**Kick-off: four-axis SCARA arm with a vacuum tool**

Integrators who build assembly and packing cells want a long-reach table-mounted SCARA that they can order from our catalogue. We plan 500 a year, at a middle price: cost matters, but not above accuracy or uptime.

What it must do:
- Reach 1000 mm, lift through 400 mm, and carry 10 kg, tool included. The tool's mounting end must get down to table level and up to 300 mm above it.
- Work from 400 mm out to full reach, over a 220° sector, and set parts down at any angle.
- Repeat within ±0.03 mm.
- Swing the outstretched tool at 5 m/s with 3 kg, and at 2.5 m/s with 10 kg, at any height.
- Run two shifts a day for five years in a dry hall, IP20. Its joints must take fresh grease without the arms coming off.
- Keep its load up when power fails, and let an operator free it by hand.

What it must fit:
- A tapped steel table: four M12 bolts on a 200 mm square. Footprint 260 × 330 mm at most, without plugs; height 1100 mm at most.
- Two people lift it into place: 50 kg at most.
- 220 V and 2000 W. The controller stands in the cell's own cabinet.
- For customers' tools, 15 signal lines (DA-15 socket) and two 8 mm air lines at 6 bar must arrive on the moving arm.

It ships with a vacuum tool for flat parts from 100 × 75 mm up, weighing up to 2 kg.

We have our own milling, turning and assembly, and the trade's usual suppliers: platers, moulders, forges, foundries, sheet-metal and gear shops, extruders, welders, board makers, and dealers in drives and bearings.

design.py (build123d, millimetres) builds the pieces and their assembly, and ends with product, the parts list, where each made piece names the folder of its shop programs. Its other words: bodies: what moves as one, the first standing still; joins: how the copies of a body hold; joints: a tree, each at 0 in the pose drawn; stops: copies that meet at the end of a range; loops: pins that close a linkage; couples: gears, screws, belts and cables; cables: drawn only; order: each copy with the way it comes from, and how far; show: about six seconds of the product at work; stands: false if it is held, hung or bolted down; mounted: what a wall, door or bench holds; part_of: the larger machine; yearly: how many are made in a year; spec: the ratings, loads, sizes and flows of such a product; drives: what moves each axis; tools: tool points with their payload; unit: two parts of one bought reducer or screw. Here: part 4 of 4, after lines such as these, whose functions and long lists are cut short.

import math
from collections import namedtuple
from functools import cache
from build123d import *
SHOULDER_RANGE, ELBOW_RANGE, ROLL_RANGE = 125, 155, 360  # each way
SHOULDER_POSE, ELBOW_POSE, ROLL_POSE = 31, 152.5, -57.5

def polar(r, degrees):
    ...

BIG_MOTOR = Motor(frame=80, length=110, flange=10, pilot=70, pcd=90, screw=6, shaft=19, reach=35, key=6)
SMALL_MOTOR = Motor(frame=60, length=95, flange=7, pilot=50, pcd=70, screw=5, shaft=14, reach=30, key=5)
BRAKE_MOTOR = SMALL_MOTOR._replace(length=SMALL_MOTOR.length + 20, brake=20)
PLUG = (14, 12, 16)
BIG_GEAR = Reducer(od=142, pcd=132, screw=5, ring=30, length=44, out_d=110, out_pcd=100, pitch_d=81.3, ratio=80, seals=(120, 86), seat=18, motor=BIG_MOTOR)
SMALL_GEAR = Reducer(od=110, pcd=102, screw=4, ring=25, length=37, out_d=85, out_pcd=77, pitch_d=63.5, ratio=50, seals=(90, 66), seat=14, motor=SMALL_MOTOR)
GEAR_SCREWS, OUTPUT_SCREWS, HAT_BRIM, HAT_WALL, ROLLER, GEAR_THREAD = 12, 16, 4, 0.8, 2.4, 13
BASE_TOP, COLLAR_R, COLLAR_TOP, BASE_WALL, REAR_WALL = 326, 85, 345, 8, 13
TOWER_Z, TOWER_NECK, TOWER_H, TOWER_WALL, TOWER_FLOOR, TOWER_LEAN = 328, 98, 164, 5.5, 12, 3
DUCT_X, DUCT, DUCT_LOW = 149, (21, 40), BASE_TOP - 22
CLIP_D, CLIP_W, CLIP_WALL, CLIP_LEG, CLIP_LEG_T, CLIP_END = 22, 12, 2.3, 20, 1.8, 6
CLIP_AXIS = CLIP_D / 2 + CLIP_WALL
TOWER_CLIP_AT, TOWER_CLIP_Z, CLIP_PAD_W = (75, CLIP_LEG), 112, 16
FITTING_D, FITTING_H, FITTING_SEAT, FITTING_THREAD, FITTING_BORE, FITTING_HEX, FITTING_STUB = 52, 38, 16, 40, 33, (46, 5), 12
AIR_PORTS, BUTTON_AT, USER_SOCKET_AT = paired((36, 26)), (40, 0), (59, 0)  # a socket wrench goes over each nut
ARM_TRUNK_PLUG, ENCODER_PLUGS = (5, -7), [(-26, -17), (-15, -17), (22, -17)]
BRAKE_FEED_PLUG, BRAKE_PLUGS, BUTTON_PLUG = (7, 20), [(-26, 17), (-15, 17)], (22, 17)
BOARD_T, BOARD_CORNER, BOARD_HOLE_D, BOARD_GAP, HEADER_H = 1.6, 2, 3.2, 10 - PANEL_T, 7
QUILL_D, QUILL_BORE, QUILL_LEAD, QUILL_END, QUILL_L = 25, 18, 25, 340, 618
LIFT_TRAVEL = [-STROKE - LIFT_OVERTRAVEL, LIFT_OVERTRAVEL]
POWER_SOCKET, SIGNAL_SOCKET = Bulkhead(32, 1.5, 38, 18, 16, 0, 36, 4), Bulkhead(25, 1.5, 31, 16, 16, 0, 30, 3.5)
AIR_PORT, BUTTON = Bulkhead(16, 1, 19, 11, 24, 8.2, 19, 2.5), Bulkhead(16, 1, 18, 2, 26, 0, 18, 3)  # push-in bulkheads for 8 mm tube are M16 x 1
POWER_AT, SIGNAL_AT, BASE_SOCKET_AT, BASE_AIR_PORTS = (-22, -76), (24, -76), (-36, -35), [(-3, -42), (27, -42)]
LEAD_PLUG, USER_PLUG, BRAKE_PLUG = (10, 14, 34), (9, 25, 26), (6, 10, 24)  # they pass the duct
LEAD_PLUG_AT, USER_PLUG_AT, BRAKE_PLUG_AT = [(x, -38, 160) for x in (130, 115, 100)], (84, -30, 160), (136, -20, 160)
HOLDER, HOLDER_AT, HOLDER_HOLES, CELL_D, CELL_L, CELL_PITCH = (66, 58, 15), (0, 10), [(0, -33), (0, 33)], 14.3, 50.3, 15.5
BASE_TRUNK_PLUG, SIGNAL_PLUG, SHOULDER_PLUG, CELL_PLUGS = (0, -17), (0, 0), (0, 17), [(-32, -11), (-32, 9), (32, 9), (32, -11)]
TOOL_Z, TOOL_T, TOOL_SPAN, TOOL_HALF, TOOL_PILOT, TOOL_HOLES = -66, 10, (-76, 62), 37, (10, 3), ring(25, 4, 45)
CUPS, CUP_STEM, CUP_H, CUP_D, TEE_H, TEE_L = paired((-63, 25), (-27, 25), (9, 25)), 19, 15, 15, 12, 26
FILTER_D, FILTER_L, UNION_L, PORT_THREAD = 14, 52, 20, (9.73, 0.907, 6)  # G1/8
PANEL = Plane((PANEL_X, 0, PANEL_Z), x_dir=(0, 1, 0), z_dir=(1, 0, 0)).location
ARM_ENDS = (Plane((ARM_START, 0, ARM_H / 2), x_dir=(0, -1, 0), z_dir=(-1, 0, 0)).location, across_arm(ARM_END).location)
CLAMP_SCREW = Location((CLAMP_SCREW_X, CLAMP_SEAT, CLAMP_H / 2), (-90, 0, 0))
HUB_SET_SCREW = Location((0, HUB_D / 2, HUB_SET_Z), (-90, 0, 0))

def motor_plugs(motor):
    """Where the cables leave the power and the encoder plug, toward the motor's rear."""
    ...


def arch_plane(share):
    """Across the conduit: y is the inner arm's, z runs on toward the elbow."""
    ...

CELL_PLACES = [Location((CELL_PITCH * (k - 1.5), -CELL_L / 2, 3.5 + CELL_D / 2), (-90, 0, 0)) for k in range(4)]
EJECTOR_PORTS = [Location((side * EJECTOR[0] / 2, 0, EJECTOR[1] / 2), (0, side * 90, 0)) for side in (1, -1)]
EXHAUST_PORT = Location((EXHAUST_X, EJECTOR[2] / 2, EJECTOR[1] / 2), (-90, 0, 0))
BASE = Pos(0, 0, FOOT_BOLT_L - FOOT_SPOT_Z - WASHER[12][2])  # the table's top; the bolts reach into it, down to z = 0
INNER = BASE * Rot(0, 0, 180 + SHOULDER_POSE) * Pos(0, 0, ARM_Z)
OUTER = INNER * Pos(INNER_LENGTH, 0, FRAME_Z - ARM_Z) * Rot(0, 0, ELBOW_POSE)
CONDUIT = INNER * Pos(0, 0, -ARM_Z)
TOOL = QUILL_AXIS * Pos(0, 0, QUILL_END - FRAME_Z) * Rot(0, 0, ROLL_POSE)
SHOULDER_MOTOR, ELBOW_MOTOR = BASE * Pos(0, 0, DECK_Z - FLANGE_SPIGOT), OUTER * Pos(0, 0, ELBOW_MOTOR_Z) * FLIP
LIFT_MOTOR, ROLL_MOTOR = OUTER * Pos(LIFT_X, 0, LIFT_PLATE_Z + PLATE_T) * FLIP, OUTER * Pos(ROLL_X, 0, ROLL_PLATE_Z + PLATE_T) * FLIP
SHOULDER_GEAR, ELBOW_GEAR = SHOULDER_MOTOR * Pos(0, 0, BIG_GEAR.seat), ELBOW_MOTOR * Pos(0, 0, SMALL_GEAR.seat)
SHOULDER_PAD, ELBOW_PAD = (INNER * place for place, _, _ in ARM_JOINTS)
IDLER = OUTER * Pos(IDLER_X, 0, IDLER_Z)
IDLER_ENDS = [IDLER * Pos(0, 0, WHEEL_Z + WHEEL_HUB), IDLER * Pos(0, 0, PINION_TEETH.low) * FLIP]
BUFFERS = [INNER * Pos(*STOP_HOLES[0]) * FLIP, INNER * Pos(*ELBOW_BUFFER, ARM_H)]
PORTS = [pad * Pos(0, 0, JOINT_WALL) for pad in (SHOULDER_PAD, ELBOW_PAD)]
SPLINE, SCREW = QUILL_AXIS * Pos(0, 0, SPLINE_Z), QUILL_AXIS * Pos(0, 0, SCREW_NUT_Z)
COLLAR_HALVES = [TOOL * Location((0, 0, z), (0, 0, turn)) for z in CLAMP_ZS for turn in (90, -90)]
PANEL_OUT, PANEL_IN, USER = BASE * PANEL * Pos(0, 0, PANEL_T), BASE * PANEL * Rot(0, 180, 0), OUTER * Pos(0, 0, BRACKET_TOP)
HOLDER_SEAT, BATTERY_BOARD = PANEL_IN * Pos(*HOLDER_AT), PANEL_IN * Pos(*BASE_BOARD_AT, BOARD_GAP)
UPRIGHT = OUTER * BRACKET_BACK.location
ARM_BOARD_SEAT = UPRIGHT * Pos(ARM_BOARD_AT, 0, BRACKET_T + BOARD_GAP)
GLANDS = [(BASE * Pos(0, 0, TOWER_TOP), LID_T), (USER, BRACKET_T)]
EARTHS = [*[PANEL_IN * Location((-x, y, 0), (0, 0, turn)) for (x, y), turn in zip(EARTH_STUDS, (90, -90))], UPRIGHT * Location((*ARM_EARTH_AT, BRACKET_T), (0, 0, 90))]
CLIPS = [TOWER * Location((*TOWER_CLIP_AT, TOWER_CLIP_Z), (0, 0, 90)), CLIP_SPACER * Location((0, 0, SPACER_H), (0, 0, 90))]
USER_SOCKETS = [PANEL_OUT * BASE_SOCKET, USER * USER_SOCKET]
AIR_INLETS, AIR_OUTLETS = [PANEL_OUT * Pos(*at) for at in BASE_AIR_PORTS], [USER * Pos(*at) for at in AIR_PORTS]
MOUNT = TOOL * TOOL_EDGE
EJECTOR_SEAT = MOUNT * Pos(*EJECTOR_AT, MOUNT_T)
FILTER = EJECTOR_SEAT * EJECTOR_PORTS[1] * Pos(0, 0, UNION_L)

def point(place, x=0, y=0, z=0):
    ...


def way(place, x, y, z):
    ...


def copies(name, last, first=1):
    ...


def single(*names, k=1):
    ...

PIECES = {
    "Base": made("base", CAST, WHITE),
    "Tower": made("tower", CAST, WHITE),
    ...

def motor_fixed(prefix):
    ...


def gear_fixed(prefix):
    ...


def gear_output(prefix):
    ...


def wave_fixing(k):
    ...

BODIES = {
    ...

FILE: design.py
    "outer arm": [*single("Frame", "Cover", "Harness bracket", "Arm board", "Brake release button", "Button nut", "Elbow brim O-ring", "Elbow motor O-ring", "Idler plate",
                          "Bearing housing", "Spacer", "Nut plate", "Nut guard", "Spline nut ring", "Screw nut ring", "Lift belt", "First roll belt", "Second roll belt"),
                  *single("Conduit gland", "Gland nut", "User socket", "Harness clip", "Clip screw", k=2), *single("Earth stud", "Earth tag", "Earth washer", "Earth nut", k=3),
                  *gear_fixed("Elbow"), *motor_fixed("Motor"), *motor_fixed("Lift motor"), *motor_fixed("Roll motor"),
                  *copies("Elbow motor screw", 4), *copies("Motor screw", 8), *copies("Elbow ring screw", GEAR_SCREWS), *copies("Motor plate", 2), *copies("Slot washer", 12),
                  *copies("Slot screw", 12), *copies("Tension screw", 6), *copies("Housing screw", 4), *copies("Idler bearing outer ring", 2), *copies("Nut ring screw", 12),
                  *copies("Spline nut ball bearing", 2), *copies("Screw nut ball bearing", 2), *copies("Nut plate dowel", 2), *copies("Nut plate screw", 4), *copies("Guard screw", 3),
                  *copies("Bracket screw", 2), *copies("Cover standoff", 3), *copies("Board standoff", 8, 5), *copies("Board screw", 8, 5),
                  *copies("Air port", 4, 3), *copies("Air port nut", 4, 3), *copies("User socket screw", 4, 3), *copies("Cover lug", 4), *copies("Lug screw", 4),
                  *copies("Rear screw", 3), *copies("Roof screw", 4)],
    "elbow rotor": [*single("Motor rotor", "Motor key", "Elbow wave generator"), *wave_fixing(2)],
    "lift rotor": ["Lift motor rotor-1", "Motor key-2", "Lift motor pulley-1", *copies("Pulley set screw", 2)],
    "screw nut": [*single("Screw nut", "Lift pulley"), "Cushion-2", *copies("Pulley screw", 8, 5)],
    "roll rotor": ["Roll motor rotor-1", "Motor key-3", "Roll motor pulley-1", *copies("Pulley set screw", 4, 3)],
    "idler": [*single("Pinion shaft", "Bearing spacer", "Wheel shim", "Wheel key", "Idler wheel"), *copies("End washer", 2), *copies("End screw", 2),
              *copies("Idler bearing inner ring", 2)],
    "spline nut": [*single("Spline nut", "Roll pulley", "Cushion"), *copies("Pulley screw", 4)],
    "quill": [*single("Quill", "Tool hub", "Tool cap", "Tool set screw", "Cup plate", "Cup elbow", "Ejector mount", "Ejector", "Supply union", "Vacuum union",
                      "Exhaust union", "Filter stem", "Filter"),
              *copies("Stop collar", 4), *copies("Collar screw", 4), *copies("Tool clamp screw", 4), *copies("Cup plate screw", 4), *copies("Cup stem", 6),
              *copies("Suction cup", 6), *copies("Cup tee", 5), *copies("Mount screw", 2), *copies("Ejector screw", 2)],
}


def hinge(name, on_body, moves, place, limit=None, pose=0):
    return {"name": name, "type": "hinge", "on": on_body, "moves": moves, "at": point(place), "axis": [0, 0, 1], **({"range": [-limit - pose, limit - pose]} if limit else {})}


def put(names, place=Location(), side=(0, 0, 1), travel=60):
    return {"put": [names] if isinstance(names, str) else names, "from": way(place, *side), "travel": travel}


def group(name, first, *steps):
    return {"group": name, "steps": [{"put": [first] if isinstance(first, str) else first}, *steps]}


BELOW = (0, 0, -1)


def gear_steps(prefix, place, k):
    """A reducer onto its motor's shaft."""
    return [put(f"{prefix} brim O-ring-1", place), put([*gear_fixed(prefix), *gear_output(prefix), f"{prefix} wave generator-1"], place, travel=90),
            put(copies(f"{prefix} ring screw", GEAR_SCREWS), place, travel=90),
            put(wave_fixing(k)[0], place), put(wave_fixing(k)[1:], place), put(f"{prefix} output O-ring-1", place)]


def belt_motor(name, k):
    """A motor with its plate and its keyed pulley."""
    return group(f"{name.lower()} drive", [*motor_fixed(f"{name} motor"), f"{name} motor rotor-1"], put(f"Motor key-{k + 1}", OUTER, (1, 0, 0)),
                 put(f"{name} motor pulley-1", side=BELOW), put(f"Pulley set screw-{2 * k - 1}", OUTER, (1, 0, 0)), put(f"Pulley set screw-{2 * k}", OUTER, (0, 1, 0)),
                 put(f"Motor plate-{k}", side=BELOW), put(copies("Motor screw", 4 * k, 4 * k - 3), travel=130))


def tension_steps(k):
    """The slot screws go in loose; the tension screws draw the belt taut, and then the slot screws are tightened."""
    return [put(copies("Slot washer", 4 * k, 4 * k - 3), travel=130), put(copies("Slot screw", 4 * k, 4 * k - 3), travel=130),
            put(copies("Tension screw", 2 * k, 2 * k - 1), OUTER, (-1, 0, 0), 12)]


def earth_steps(k):
    return [put(f"Earth stud-{k}", EARTHS[k - 1], BELOW), *[put(f"Earth {name}-{k}", EARTHS[k - 1]) for name in ("tag", "washer", "nut")]]


def idler_bearing(k):
    return single("Idler bearing outer ring", "Idler bearing inner ring", k=k)


# The harness is made on a bench. It is plugged in and clipped in the outer arm before the cover goes on; its free end then passes the cover's window, the conduit and the
# tower's lid, is clipped in the tower, and is plugged to the connector panel last
ORDER = [
    {"put": ["Base-1"]}, put("Bottom plate-1", side=BELOW), put(copies("Bottom screw", 6), side=BELOW), put(copies("Foot washer", 4), travel=340),
    put(copies("Foot bolt", 4), travel=360),
    group("shoulder motor", [*motor_fixed("Shoulder motor"), "Shoulder motor rotor-1"], put("Shoulder key-1", side=(1, 0, 0)), put("Shoulder motor O-ring-1"), put("Motor flange-1"),
          put(copies("Shoulder motor screw", 4), side=BELOW, travel=130)),
    put("@shoulder motor", travel=200),
    *gear_steps("Shoulder", SHOULDER_GEAR, 1),
    group("inner arm", "Inner arm-1", *[put(f"{name}-{k}", at) for k, at in enumerate(BUFFERS, 1) for name in ("Buffer screw", "Buffer")],
          put("Port sealing ring-2", PORTS[1], travel=80), put("Port plug-2", PORTS[1], travel=80)),
    put("@inner arm"), put(copies("Shoulder output screw", OUTPUT_SCREWS), travel=100), put("Shoulder hatch-1"), put(copies("Hatch screw", 4)),
    group("elbow motor", [*motor_fixed("Motor"), "Motor rotor-1"], put("Motor key-1", OUTER, (1, 0, 0))),
    belt_motor("Lift", 1), belt_motor("Roll", 2),
    group("idler housing", "Idler plate-1", put("Bearing housing-1"), put(copies("Housing screw", 4))),
    group("idler", "Pinion shaft-1", put(idler_bearing(1), travel=70), put("Bearing spacer-1"), put("@idler housing", travel=70), put(idler_bearing(2)), put("Wheel shim-1"),
          put("Wheel key-1", OUTER, (1, 0, 0)), put("Idler wheel-1"), *[put(f"{name}-{k}", at) for k, at in enumerate(IDLER_ENDS, 1) for name in ("End washer", "End screw")]),
    group("lift pulley", "Lift pulley-1", put("Lift belt-1")),
    group("quill", single("Quill", "Screw nut", "Screw nut ring") + copies("Screw nut ball bearing", 2), put("Nut plate-1", side=BELOW, travel=220),
          put(copies("Nut ring screw", 12, 7)), put("@lift pulley", side=BELOW, travel=200), put(copies("Pulley screw", 8, 5), side=BELOW), put("Cushion-2", travel=430)),
    group("harness bracket", "Harness bracket-1", put(copies("Cover standoff", 3), UPRIGHT, travel=20), put(copies("Board standoff", 8, 5), UPRIGHT, BELOW), *earth_steps(3),
          put("Arm board-1", UPRIGHT), put(copies("Board screw", 8, 5), UPRIGHT),
          put(single("Conduit gland", "Conduit swivel", k=2)), put("Gland nut-2", side=BELOW, travel=20), put("Spacer-1", UPRIGHT), put("Harness clip-2", UPRIGHT), put("Clip screw-2", UPRIGHT),
          put([*copies("Air port", 4, 3), "Brake release button-1"]), put([*copies("Air port nut", 4, 3), "Button nut-1"], side=BELOW), put("User socket-2"),
          put(copies("User socket screw", 4, 3))),
    group("cover", "Cover-1", put(copies("Cover lug", 4), side=BELOW)),
    group("outer arm", "Frame-1", put(copies("Nut plate dowel", 2)),
          put("Elbow motor O-ring-1"), put("@elbow motor", travel=100), put(copies("Elbow motor screw", 4), travel=120), *gear_steps("Elbow", ELBOW_GEAR, 2),
          put(single("Spline nut", "Spline nut ring") + copies("Spline nut ball bearing", 2), travel=130), put(copies("Nut ring screw", 6), travel=90),
          put("Nut guard-1", side=BELOW), put(copies("Guard screw", 3), side=BELOW), put("Cushion-1", side=BELOW),
          put("Roll pulley-1", travel=80), put(copies("Pulley screw", 4), travel=80), put("Second roll belt-1", travel=80),
          put("@quill", travel=300), put(copies("Nut plate screw", 4)),
          put("@lift drive", travel=130), *tension_steps(1), put("@idler", travel=130), *tension_steps(2),
          put("First roll belt-1"), put("@roll drive", travel=130), *tension_steps(3),
          put("@harness bracket", travel=200), put(copies("Bracket screw", 2), travel=250),
          put("@cover", travel=480), put(copies("Lug screw", 4), side=BELOW, travel=120), put(copies("Rear screw", 3), UPRIGHT, BELOW), put(copies("Roof screw", 4))),
    put("@outer arm", travel=150), put(copies("Elbow output screw", OUTPUT_SCREWS), side=BELOW, travel=100), put("Elbow hatch-1", side=BELOW),
    put(copies("Hatch screw", 8, 5), side=BELOW),
    *[step for k, end in enumerate(ARM_ENDS, 1) for step in (put(f"End cap-{k}", INNER * end, travel=25), put(copies("End cap screw", 4 * k, 4 * k - 3), INNER * end, travel=25))],
    put(copies("Tower dowel", 2)), put("Duct bush-1"), put("Tower-1"), put(copies("Tower screw", 2), travel=190),
    put("Port sealing ring-1", travel=140), put("Port plug-1", travel=150), put("Hatch plug-1", travel=95), put("Harness clip-1"), put("Clip screw-1"),
    group("tower lid", "Tower lid-1", put(single("Conduit gland", "Conduit swivel")), put("Gland nut-1", side=BELOW), put("Conduit-1")),
    put("@tower lid"), put(copies("Lid screw", 4)),
    *[put(f"Stop collar-{k}", half, (0, 1, 0), 25) for k, half in enumerate(COLLAR_HALVES, 1)],
    *[put(f"Collar screw-{k}", half * CLAMP_SCREW, travel=25) for k, half in enumerate(COLLAR_HALVES, 1)],
    group("connector panel", "Connector panel-1", put(copies("Board standoff", 4), PANEL), *earth_steps(1), *earth_steps(2),
          put("Battery board-1", PANEL_IN), put(copies("Board screw", 4), PANEL_IN),
          put([*single("Power socket", "Signal socket", "User socket"), *copies("Air port", 2)], PANEL), put(copies("User socket screw", 2), PANEL),
          put([*single("Power socket nut", "Signal socket nut"), *copies("Air port nut", 2)], PANEL_IN),
          put(["Cell holder-1", *copies("Cell", 4)], PANEL_IN), put(copies("Holder screw", 2), PANEL_IN)),
    put([*copies("Motor lead plug", 3), *single("User lead plug", "Brake lead plug")], PANEL, travel=110),
    put("@connector panel", PANEL), put(copies("Panel washer", 4), PANEL), put(copies("Panel screw", 4), PANEL),
    group("tool", "Cup plate-1", put(["Cup elbow-1", *copies("Cup tee", 5)]), *[put(single("Cup stem", "Suction cup", k=k), side=BELOW) for k in range(1, 7)],
          put("Tool hub-1"), put(copies("Cup plate screw", 4), side=BELOW),
          group("ejector", "Ejector-1", put("Supply union-1", TOOL, (1, 0, 0)), put("Exhaust union-1"), put(single("Vacuum union", "Filter stem", "Filter"), FILTER)),
          put("Ejector mount-1", MOUNT), put(copies("Mount screw", 2), MOUNT), put("@ejector", MOUNT), put(copies("Ejector screw", 2), MOUNT)),
    put("@tool", side=BELOW), put("Tool set screw-1", TOOL * HUB_SET_SCREW, travel=40), put("Tool cap-1", MOUNT), put(copies("Tool clamp screw", 4), MOUNT),
]


def run(body, place, *points):
    return [(body, (place * Pos(*at)).position) for at in points]


def cable(d, finish, *runs):
    """Each point takes its direction from its neighbours."""
    spots = [spot for part in runs for spot in part]
    steps = [(b - a).normalized() for (_, a), (_, b) in zip(spots, spots[1:])]
    ways = [(a + b).normalized() for a, b in zip(steps[:1] + steps, steps + steps[-1:])]
    return {"d": d, "finish": finish, "through": [[body, [round(v, 2) for v in at], [round(v, 3) for v in heading]] for (body, at), heading in zip(spots, ways)]}


def in_base(*points):
    return run("base", BASE, *points)


def in_arm(*points):
    return run("outer arm", OUTER, *points)


def on_tool(*points):
    return run("quill", TOOL, *points)


def lane(duct, tied):
    """A cable's way from the base to the outer arm, by its place in the duct's two rows and in the round bundle; with the arm straight ahead it has no twist."""
    (a, b), (u, v), head, bend = duct, tied, TOWER_Z + TOWER_CLIP_Z + CLIP_AXIS, 32
    turns = [polar(1, angle) for angle in (0, 45, 90)]
    over = [(DUCT_X - bend + (bend + a) * c, b, head - bend + (bend + a) * s) for c, s in turns]
    rise = [(bend - (bend - u) * s, v, head + bend - (bend - u) * c) for c, s in turns]
    twist = [-180 - SHOULDER_POSE + (SHOULDER_POSE - ELBOW_POSE) * k / 20 for k in range(21)]
    arched = [spot for k, angle in enumerate(twist) for spot in run("conduit", CONDUIT * arch_plane(k / 20).location * Rot(0, 0, angle), (u, v, 0))]
    clipped = [run(body, clip * Pos(v - CLIP_LEG, 0, CLIP_AXIS + u), *[(0, y, 0) for y in (-CLIP_W, 0, CLIP_W)]) for body, clip in zip(("base", "outer arm"), CLIPS)]
    return in_base((DUCT_X + a, b, BASE_TOP - 16), (DUCT_X + a, b, TOWER_Z + 20), (DUCT_X + a, b, head - bend - 20), *over) + clipped[0] + in_base(*rise) + arched + clipped[1]


def behind(at, kind, across=0, up=0):
    """Leaves the back of a fitting of the connector panel."""
    return run("base", PANEL_OUT * Pos(*at), (across, up, -kind.deep), (across, up, -kind.deep - 12))


def header(body, seat, at):
    return run(body, seat * Pos(*at, BOARD_T + HEADER_H), (0, 0, 0), (0, 0, 6))


def into_plug(body, place, motor, k):
    return run(body, place * Pos(*motor_plugs(motor)[k]), (0, 0, -6), (0, 0, 0))


def beside_plug(place, k):
    """The leads of brakes and encoders enter these motors' plugs from the side."""
    return run("outer arm", place * Pos(*motor_plugs(BRAKE_MOTOR)[k]), *[(-PLUG[0] / 2 - lead, 0, PLUG[2] / 2) for lead in (12, 0)])


def up_to(at):
    return run("base", BASE * Pos(*at), (0, 0, -12), (0, 0, 0))


def up_from(at, plug):
    return run("base", BASE * Pos(*at), (0, 0, plug[2]), (0, 0, plug[2] + 12))


POWER, SIGNAL, AIR = "orange rubber", "grey rubber", "#e9e7e2 plastic"
# Rails, all from the controller's cabinet, which holds their fuses and whose two-channel stop circuit cuts the four drives and the brakes' output:
#   220 V three-phase drive outputs and earth -> power socket -> screened 4 x 1.5 mm2 to the shoulder motor (4.8 A, peak 14.4 A), and by a plug in the base screened 4 x 0.75 mm2 to each of the others (2.8 A, peak 8.4 A)
#   5 V 0.6 A and four serial pairs, screened -> signal socket -> battery board -> shoulder encoder, and by the trunk -> arm board -> elbow, lift and roll encoders
#   24 V 0.6 A, the brakes' output by a relay contact -> power socket -> a plug in the base -> 3 x 0.34 mm2 of their own -> arm board -> the brakes of the lift and roll motors; a steady 24 V, backed by a battery in the cabinet, reaches them only through the release button
#   With the drives off, a relay in the cabinet closes resistors across the windings of the lift and roll motors: 16 ohms a phase, the winding's own included
#   3.6 V, four cells -> battery board, a resistor and a diode each -> the encoders' turn counters
#   Earth -> stud on the panel, and from a second stud by a wire of its own to a stud on the outer arm; each motor's case through its cable
#   Pins of the power socket, one wire each: twelve phases, four motor earths, three brake lines, the panel's earth, and three spare
#   Screens of the motor leads: clamped in the power socket's shell, through two pins of each plug in the base, to the motor's case
#   Screens of the encoder leads: clamped in the signal socket's shell, and at each header by its earth pin to the board's earth plane, which four screws hold on steel standoffs
#   User lines: 15 wires (60 V 1 A) between the two user sockets, and two air tubes (6 bar) between the ports; the valve that switches the ejector sits in the cell's air line, and stays open without power
# In the bundle the air tubes lie between the motor leads and the trunk, which keeps them 6 mm apart
# The harness twists by 280 degrees each way at most, over 1.2 m between its clips; its leads are torsion cable for 360 degrees a metre
CABLES = [
    cable(8, POWER, behind(POWER_AT, POWER_SOCKET, 5, -5), in_base((92, -4, 89), (29, 30, 129), (8, 43, 162)), into_plug("base", SHOULDER_MOTOR, BIG_MOTOR, 0)),
    cable(6.5, POWER, behind(POWER_AT, POWER_SOCKET, -6, 6), in_base((131, -30, 95), (121, -34, 111)), up_to(LEAD_PLUG_AT[0])),
    cable(6.5, POWER, behind(POWER_AT, POWER_SOCKET, -7, -2), in_base((120, -36, 95)), up_to(LEAD_PLUG_AT[1])),
    cable(6.5, POWER, behind(POWER_AT, POWER_SOCKET, 3, 4), in_base((118, -25, 101)), up_to(LEAD_PLUG_AT[2])),
    cable(6.5, POWER, up_from(LEAD_PLUG_AT[0], LEAD_PLUG), in_base((133, -27, 240), (141, 1, 276), (143, 7, 291)), lane((-3.5, 7.5), polar(8, 118)),
          in_arm((2, -19, 177), (5, -26, 162), (2, -35, 119)), into_plug("outer arm", ELBOW_MOTOR, SMALL_MOTOR, 0)),
    cable(6.5, POWER, up_from(LEAD_PLUG_AT[1], LEAD_PLUG), in_base((121, -24, 239), (139, 9, 276), (146, 14, 293)), lane((1, 13.5), polar(8, 70)),
          in_arm((10, -13, 185), (23, -28, 179), (66, -46, 203), (90, -41, 192)), into_plug("outer arm", LIFT_MOTOR, BRAKE_MOTOR, 0)),
    cable(6.5, POWER, up_from(LEAD_PLUG_AT[2], LEAD_PLUG), in_base((109, -33, 233), (137, -11, 274), (148, 2, 288)), lane((4.5, 6.5), polar(8, 18)),
          in_arm((16, -5, 185), (37, -12, 177), (74, -19, 199), (99, -25, 217), (136, -33, 219), (157, -35, 205)), into_plug("outer arm", ROLL_MOTOR, BRAKE_MOTOR, 0)),
    cable(3, "red rubber", behind(POWER_AT, POWER_SOCKET, 2, 11), in_base((135, -20, 101), (131, -20, 118)), up_to(BRAKE_PLUG_AT)),
    cable(3, "red rubber", up_from(BRAKE_PLUG_AT, BRAKE_PLUG), in_base((135, -16, 212), (134, -5, 235), (135, 13, 274)), lane((-6.5, 12.5), polar(9.8, 147)),
          in_arm((-26, -16, 187), (-32, -19, 183)), header("outer arm", ARM_BOARD_SEAT, BRAKE_FEED_PLUG)[::-1]),
    cable(3, "green rubber", behind(POWER_AT, POWER_SOCKET, -8, -11), in_base((129, -35, 66), (131, -42, 53), (153, -42, 53)), run("base", EARTHS[0], (0, -27, 6.5), (0, -18, 1.5), (0, -14, 1.5))),
    cable(3, "green rubber", run("base", EARTHS[1], (0, -14, 1.5), (0, -18, 1.5), (0, -26, 7), (-6, -34, 24)), in_base((119, 42, 98), (88, 14, 186), (101, -12, 234), (127, -19, 270)),
          lane((2.5, -14.5), polar(9.8, -65)), in_arm((12, 28, 186), (10, 31, 173), (-5, 24, 152), (-40, 3, 129)), run("outer arm", EARTHS[2], (0, -16, 14), (0, -13, 1))),
    cable(6.5, SIGNAL, run("base", USER_SOCKETS[0], (0, 0, -8), (0, 0, -20)), in_base((105, -25, 126), (91, -27, 134)), up_to(USER_PLUG_AT)),
    cable(6.5, SIGNAL, up_from(USER_PLUG_AT, USER_PLUG), in_base((104, -38, 235), (150, -21, 273), (152, -13, 298)), lane((5, -9), polar(8, -30)),
          in_arm((17, 7, 185), (37, 10, 177), (55, 9, 187)), run("outer arm", USER_SOCKETS[1], (0, 0, -24), (0, 0, -8))),
    cable(8, AIR, behind(BASE_AIR_PORTS[0], AIR_PORT), in_base((108, -3, 132), (93, -2, 176), (104, -1, 230), (144, 0, 304)), lane((-4.2, -0.5), polar(7.3, 190)),
          in_arm((-16, 4, 170), (-4, 10, 151), (20, 18, 149), (39, 24, 172)), run("outer arm", AIR_OUTLETS[0], (0, 0, -AIR_PORT.deep - 20), (0, 0, -AIR_PORT.deep))),
    cable(8, AIR, behind(BASE_AIR_PORTS[1], AIR_PORT), in_base((112, 30, 129), (100, 39, 173), (123, 34, 220), (151, -4, 273), (150, -6, 293)), lane((3.8, -1), polar(0.8, 45)),
          in_arm((-3, 8, 165), (12, 1, 147), (34, -15, 149), (44, -26, 170)), run("outer arm", AIR_OUTLETS[1], (0, 0, -AIR_PORT.deep - 20), (0, 0, -AIR_PORT.deep))),
    cable(8, SIGNAL, behind(SIGNAL_AT, SIGNAL_SOCKET), in_base((111, 23, 101), (93, 18, 153), (106, 13, 201), (129, 5, 229)), header("base", BATTERY_BOARD, SIGNAL_PLUG)[::-1]),
    cable(8, SIGNAL, header("base", BATTERY_BOARD, BASE_TRUNK_PLUG), in_base((116, -7, 236), (112, -12, 259), (137, -12, 294)), lane((-3.5, -10), polar(7.3, -103)),
          in_arm((-14, 13, 186), (-26, 11, 179)), header("outer arm", ARM_BOARD_SEAT, ARM_TRUNK_PLUG)[::-1]),
    cable(4.5, SIGNAL, header("base", BATTERY_BOARD, SHOULDER_PLUG), in_base((118, -14, 241), (103, -45, 205), (40, -53, 156), (8, -48, 161)),
          into_plug("base", SHOULDER_MOTOR, BIG_MOTOR, 1)),
    *[cable(2.5, "red rubber", run("base", HOLDER_SEAT * Pos(cell.position.X, HOLDER[1] / 2), (0, 0, 11), (0, 4, 12), (0, 12, 24)),
            run("base", BATTERY_BOARD * Pos(*plug), (0, -6, 22)),
            header("base", BATTERY_BOARD, plug)[::-1]) for cell, plug in zip(CELL_PLACES, CELL_PLUGS)],
    cable(4.5, SIGNAL, header("outer arm", ARM_BOARD_SEAT, ENCODER_PLUGS[0]), in_arm((-13, 28, 143), (-3, 34, 135)), into_plug("outer arm", ELBOW_MOTOR, SMALL_MOTOR, 1)),
    cable(4.5, SIGNAL, header("outer arm", ARM_BOARD_SEAT, ENCODER_PLUGS[1]), in_arm((-10, 21, 161), (41, 32, 172)), beside_plug(LIFT_MOTOR, 1)),
    cable(4.5, SIGNAL, header("outer arm", ARM_BOARD_SEAT, ENCODER_PLUGS[2]), in_arm((-6, 23, 195), (63, 37, 199), (120, 37, 203)), beside_plug(ROLL_MOTOR, 1)),
    cable(3, "red rubber", header("outer arm", ARM_BOARD_SEAT, BRAKE_PLUGS[0]), in_arm((-4, -21, 147), (54, -33, 150)), beside_plug(LIFT_MOTOR, 0)),
    cable(3, "red rubber", header("outer arm", ARM_BOARD_SEAT, BRAKE_PLUGS[1]), in_arm((-19, -21, 163), (43, -42, 181), (99, -44, 182), (127, -39, 179)), beside_plug(ROLL_MOTOR, 0)),
    cable(3, "red rubber", header("outer arm", ARM_BOARD_SEAT, BUTTON_PLUG), in_arm((-29, -18, 195), (18, -11, 196), (34, -4, 203)),
          run("outer arm", USER * Pos(*BUTTON_AT), (0, 0, -BUTTON.deep - 5), (0, 0, -BUTTON.deep))),
    cable(8, AIR, run("outer arm", AIR_OUTLETS[0], (0, 0, AIR_PORT.high), (0, 0, AIR_PORT.high + 20)),
          in_arm((36, 8, 312), (34, -20, 323), (35, -48, 298), (37, -72, 254), (48, -84, 182), (59, -88, 106), (66, -92, 6), (69, -97, -106), (69, -99, -190), (73, -90, -230),
                 (88, -66, -240), (104, -46, -216),
                 (150, -22, -165), (215, 25, -125)),
          on_tool((-83, -42, -14), (-44, -47, 34), (3, -41, 52), (44, -32, 43), (113, -18, 9), (185, -12, -38), (216, -30, -58), (203, -58, -54), (160, -54, -43), (125, -48, -36)),
          run("quill", EJECTOR_SEAT * EJECTOR_PORTS[0], (0, 0, UNION_L))),
    cable(8, AIR, run("quill", EJECTOR_SEAT * EXHAUST_PORT, (0, 0, UNION_L), (0, 0, UNION_L + 6))),  # leads the exhaust away from the work, and stays below the inner arm
    cable(4, AIR, run("quill", FILTER, (0, 0, UNION_L + FILTER_L), (0, 0, UNION_L + FILTER_L + 16)), on_tool((-90, -46, -39), (-100, -35, -47), (-92, -26, -53)),
          on_tool(*[(CUPS[1][0] - TEE_L / 2 - lead, CUPS[1][1], TOOL_Z + TEE_H) for lead in (4, 0)])),
    *[cable(4, AIR, on_tool((x + TEE_L / 2, y, TOOL_Z + TEE_H), (following - TEE_L / 2, y, TOOL_Z + TEE_H))) for (x, y), (following, _) in zip(CUPS, CUPS[2:])],
    cable(4, AIR, on_tool(*[(CUPS[-1][0] + TEE_L / 2 + x, y * CUPS[-1][1], TOOL_Z + TEE_H) for x, y in ((0, 1), (4, 1), (20, 0.65), (26, 0), (20, -0.65), (4, -1), (0, -1))])),
]


product = {
    "name": "Four-axis SCARA robot, 1000 mm reach, with a vacuum tool",
    "yearly": 500,
    "pieces": PIECES,
    "bodies": BODIES,
    "joins": [*[[pin, "Base-1", "press"] for pin in copies("Tower dowel", 2)],
              *[[post, "Connector panel-1", "press"] for post in copies("Board standoff", 4) + copies("Earth stud", 2)],
              *[[post, "Harness bracket-1", "press"] for post in copies("Board standoff", 8, 5) + copies("Cover standoff", 3) + ["Earth stud-3"]],
              *[[sleeve, "Frame-1", "press"] for sleeve in copies("Nut plate dowel", 2)],
              *[[f"Buffer-{k}", f"Buffer screw-{k}", "press"] for k in (1, 2)],
              *[[inner, "Pinion shaft-1", "press"] for inner in copies("Idler bearing inner ring", 2)],
              *[[lug, "Cover-1", "glue"] for lug in copies("Cover lug", 4)],
              ["Cushion-1", "Spline nut-1", "glue"], ["Cushion-2", "Screw nut-1", "glue"], ["Hatch plug-1", "Shoulder hatch-1", "snap"],
              *[[half, "Quill-1", "clamp"] for half in copies("Stop collar", 4)],
              *[["Conduit-1", swivel, "snap"] for swivel in copies("Conduit swivel", 2)],
              ["Tool cap-1", "Quill-1", "clamp"]],
    "joints": [hinge("shoulder", "base", "inner arm", SHOULDER_PAD, SHOULDER_RANGE, SHOULDER_POSE),
               hinge("elbow", "inner arm", "outer arm", ELBOW_PAD, ELBOW_RANGE, ELBOW_POSE),
               hinge("roll", "outer arm", "spline nut", SPLINE, ROLL_RANGE, ROLL_POSE),
               # The quill's travel runs from cushion to cushion; the controller keeps to the stroke, which ends 4 mm short of each
               {"name": "lift", "type": "slide", "on": "spline nut", "moves": "quill", "at": point(SPLINE), "axis": [0, 0, 1], "range": LIFT_TRAVEL},
               hinge("shoulder rotor", "base", "shoulder rotor", SHOULDER_MOTOR),
               hinge("conduit swivel", "base", "conduit", GLANDS[0][0]),
               *[hinge(name, "outer arm", name, place) for name, place in (("elbow rotor", ELBOW_MOTOR), ("lift rotor", LIFT_MOTOR), ("screw nut", SCREW),
                                                                           ("roll rotor", ROLL_MOTOR), ("idler", IDLER))]],
    "loops": [{"between": ["conduit", "outer arm"], "at": point(USER, z=FITTING_SEAT), "axis": [0, 0, 1]}],
    "stops": [{"joint": "lift", "at": LIFT_TRAVEL[1], "between": ["Stop collar-1", "Cushion-1"]},
              {"joint": "lift", "at": LIFT_TRAVEL[0], "between": ["Stop collar-3", "Cushion-2"]}],
    "couples": [{"follows": "shoulder rotor", "drive": "shoulder", "ratio": BIG_GEAR.ratio + 1, "between": single("Shoulder wave generator", "Shoulder circular spline"),
                 "unit": True},
                {"follows": "elbow rotor", "drive": "elbow", "ratio": -SMALL_GEAR.ratio - 1, "between": single("Elbow wave generator", "Elbow flexspline"), "unit": True},
                {"follows": "screw nut", "drive": "lift", "ratio": -360 / QUILL_LEAD, "between": single("Screw nut", "Quill"), "unit": True},
                {"follows": "lift rotor", "drive": "screw nut", "between": single("Lift motor pulley", "Lift pulley"), "belt": "Lift belt-1"},
                {"follows": "idler", "drive": "roll", "between": single("Pinion shaft", "Roll pulley"), "belt": "Second roll belt-1"},
                {"follows": "roll rotor", "drive": "idler", "between": single("Roll motor pulley", "Idler wheel"), "belt": "First roll belt-1"}],

    # Shoulder and elbow are rated by their reducers; lift and roll by the 1.27 N m motor at 5000 rpm at most; the drives limit their peaks to spare the belts
    # A top speed is that of one axis alone. The controller plans each move from payload, elbow angle and quill height, so that speed and acceleration together ask no more than
    # the two peaks (304 and 98 N m) and bend the quill at its spline nut with no more than 70 N m (62 MPa; the next smaller nut bears 144 N m). Its ceilings, in degrees a second,
    # with the most that they ask at any elbow angle, in N m; between the rows it interpolates, and its ramps take what is left:
    #   payload, quill   shoulder alone   elbow alone   both at once   shoulder   elbow   quill   tool's acceleration at most
    #   3 kg, up         355              585           220 and 360    238        88      13      set by the drives
    #   3 kg, down       355              585           175 and 285    238        88      65      42 m/s2
    #   10 kg, up        250              410           165 and 275    199        74      25      set by the drives
    #   10 kg, down      180              300           100 and 160    106        38      51      14 m/s2
    "drives": [{"joint": "shoulder", "by": single("Shoulder motor stator", "Shoulder motor rotor"), "rated": 118, "peak": 304, "speed": 355},
               {"joint": "elbow", "by": single("Motor stator", "Motor rotor"), "rated": 39, "peak": 98, "speed": 585},
               {"joint": "lift", "by": single("Lift motor stator", "Lift motor rotor"), "rated": 450, "peak": 1100, "speed": 1250, "brake": True, "with": "roll"},
               {"joint": "roll", "by": single("Roll motor stator", "Roll motor rotor"), "rated": 12, "peak": 20, "speed": 2400, "brake": True}],
    "tools": [{"on": "Quill-1", "at": point(TOOL), "payload_kg": 10}],  # the quill's rating, tool included; these six cups lift 2 kg with a margin of three, and the controller keeps such a part to 3 m/s2 sideways or 6 m/s2 upward
    "cables": CABLES,
    "order": ORDER,
    "show": [{"move": {"shoulder": 25, "elbow": -95, "roll": 60}, "seconds": 1.1},
             {"move": {"lift": -222}, "seconds": 0.6}, {"move": {"lift": -40}, "seconds": 0.5},
             {"move": {"shoulder": -105, "elbow": -200, "roll": -120}, "seconds": 1.5},
             {"move": {"lift": -222}, "seconds": 0.6}, {"move": {"lift": 0}, "seconds": 0.5},
             {"move": {"shoulder": 0, "elbow": 0, "roll": 0}, "seconds": 1.4}],
    "stands": False,
    "mounted": ["Base-1", *copies("Foot bolt", 4)],
    "part_of": "robot cell with a tapped steel table",
    "spec": {"grams": 41800, "volts": 220, "watts": 2000, "ip": 20,
             "flows": [{"of": "air", "bar": 6, "in": point(EJECTOR_SEAT * EJECTOR_PORTS[0], z=UNION_L - 2), "out": point(EJECTOR_SEAT * EXHAUST_PORT, z=UNION_L - 2),
                        "bore": 3}]},
}
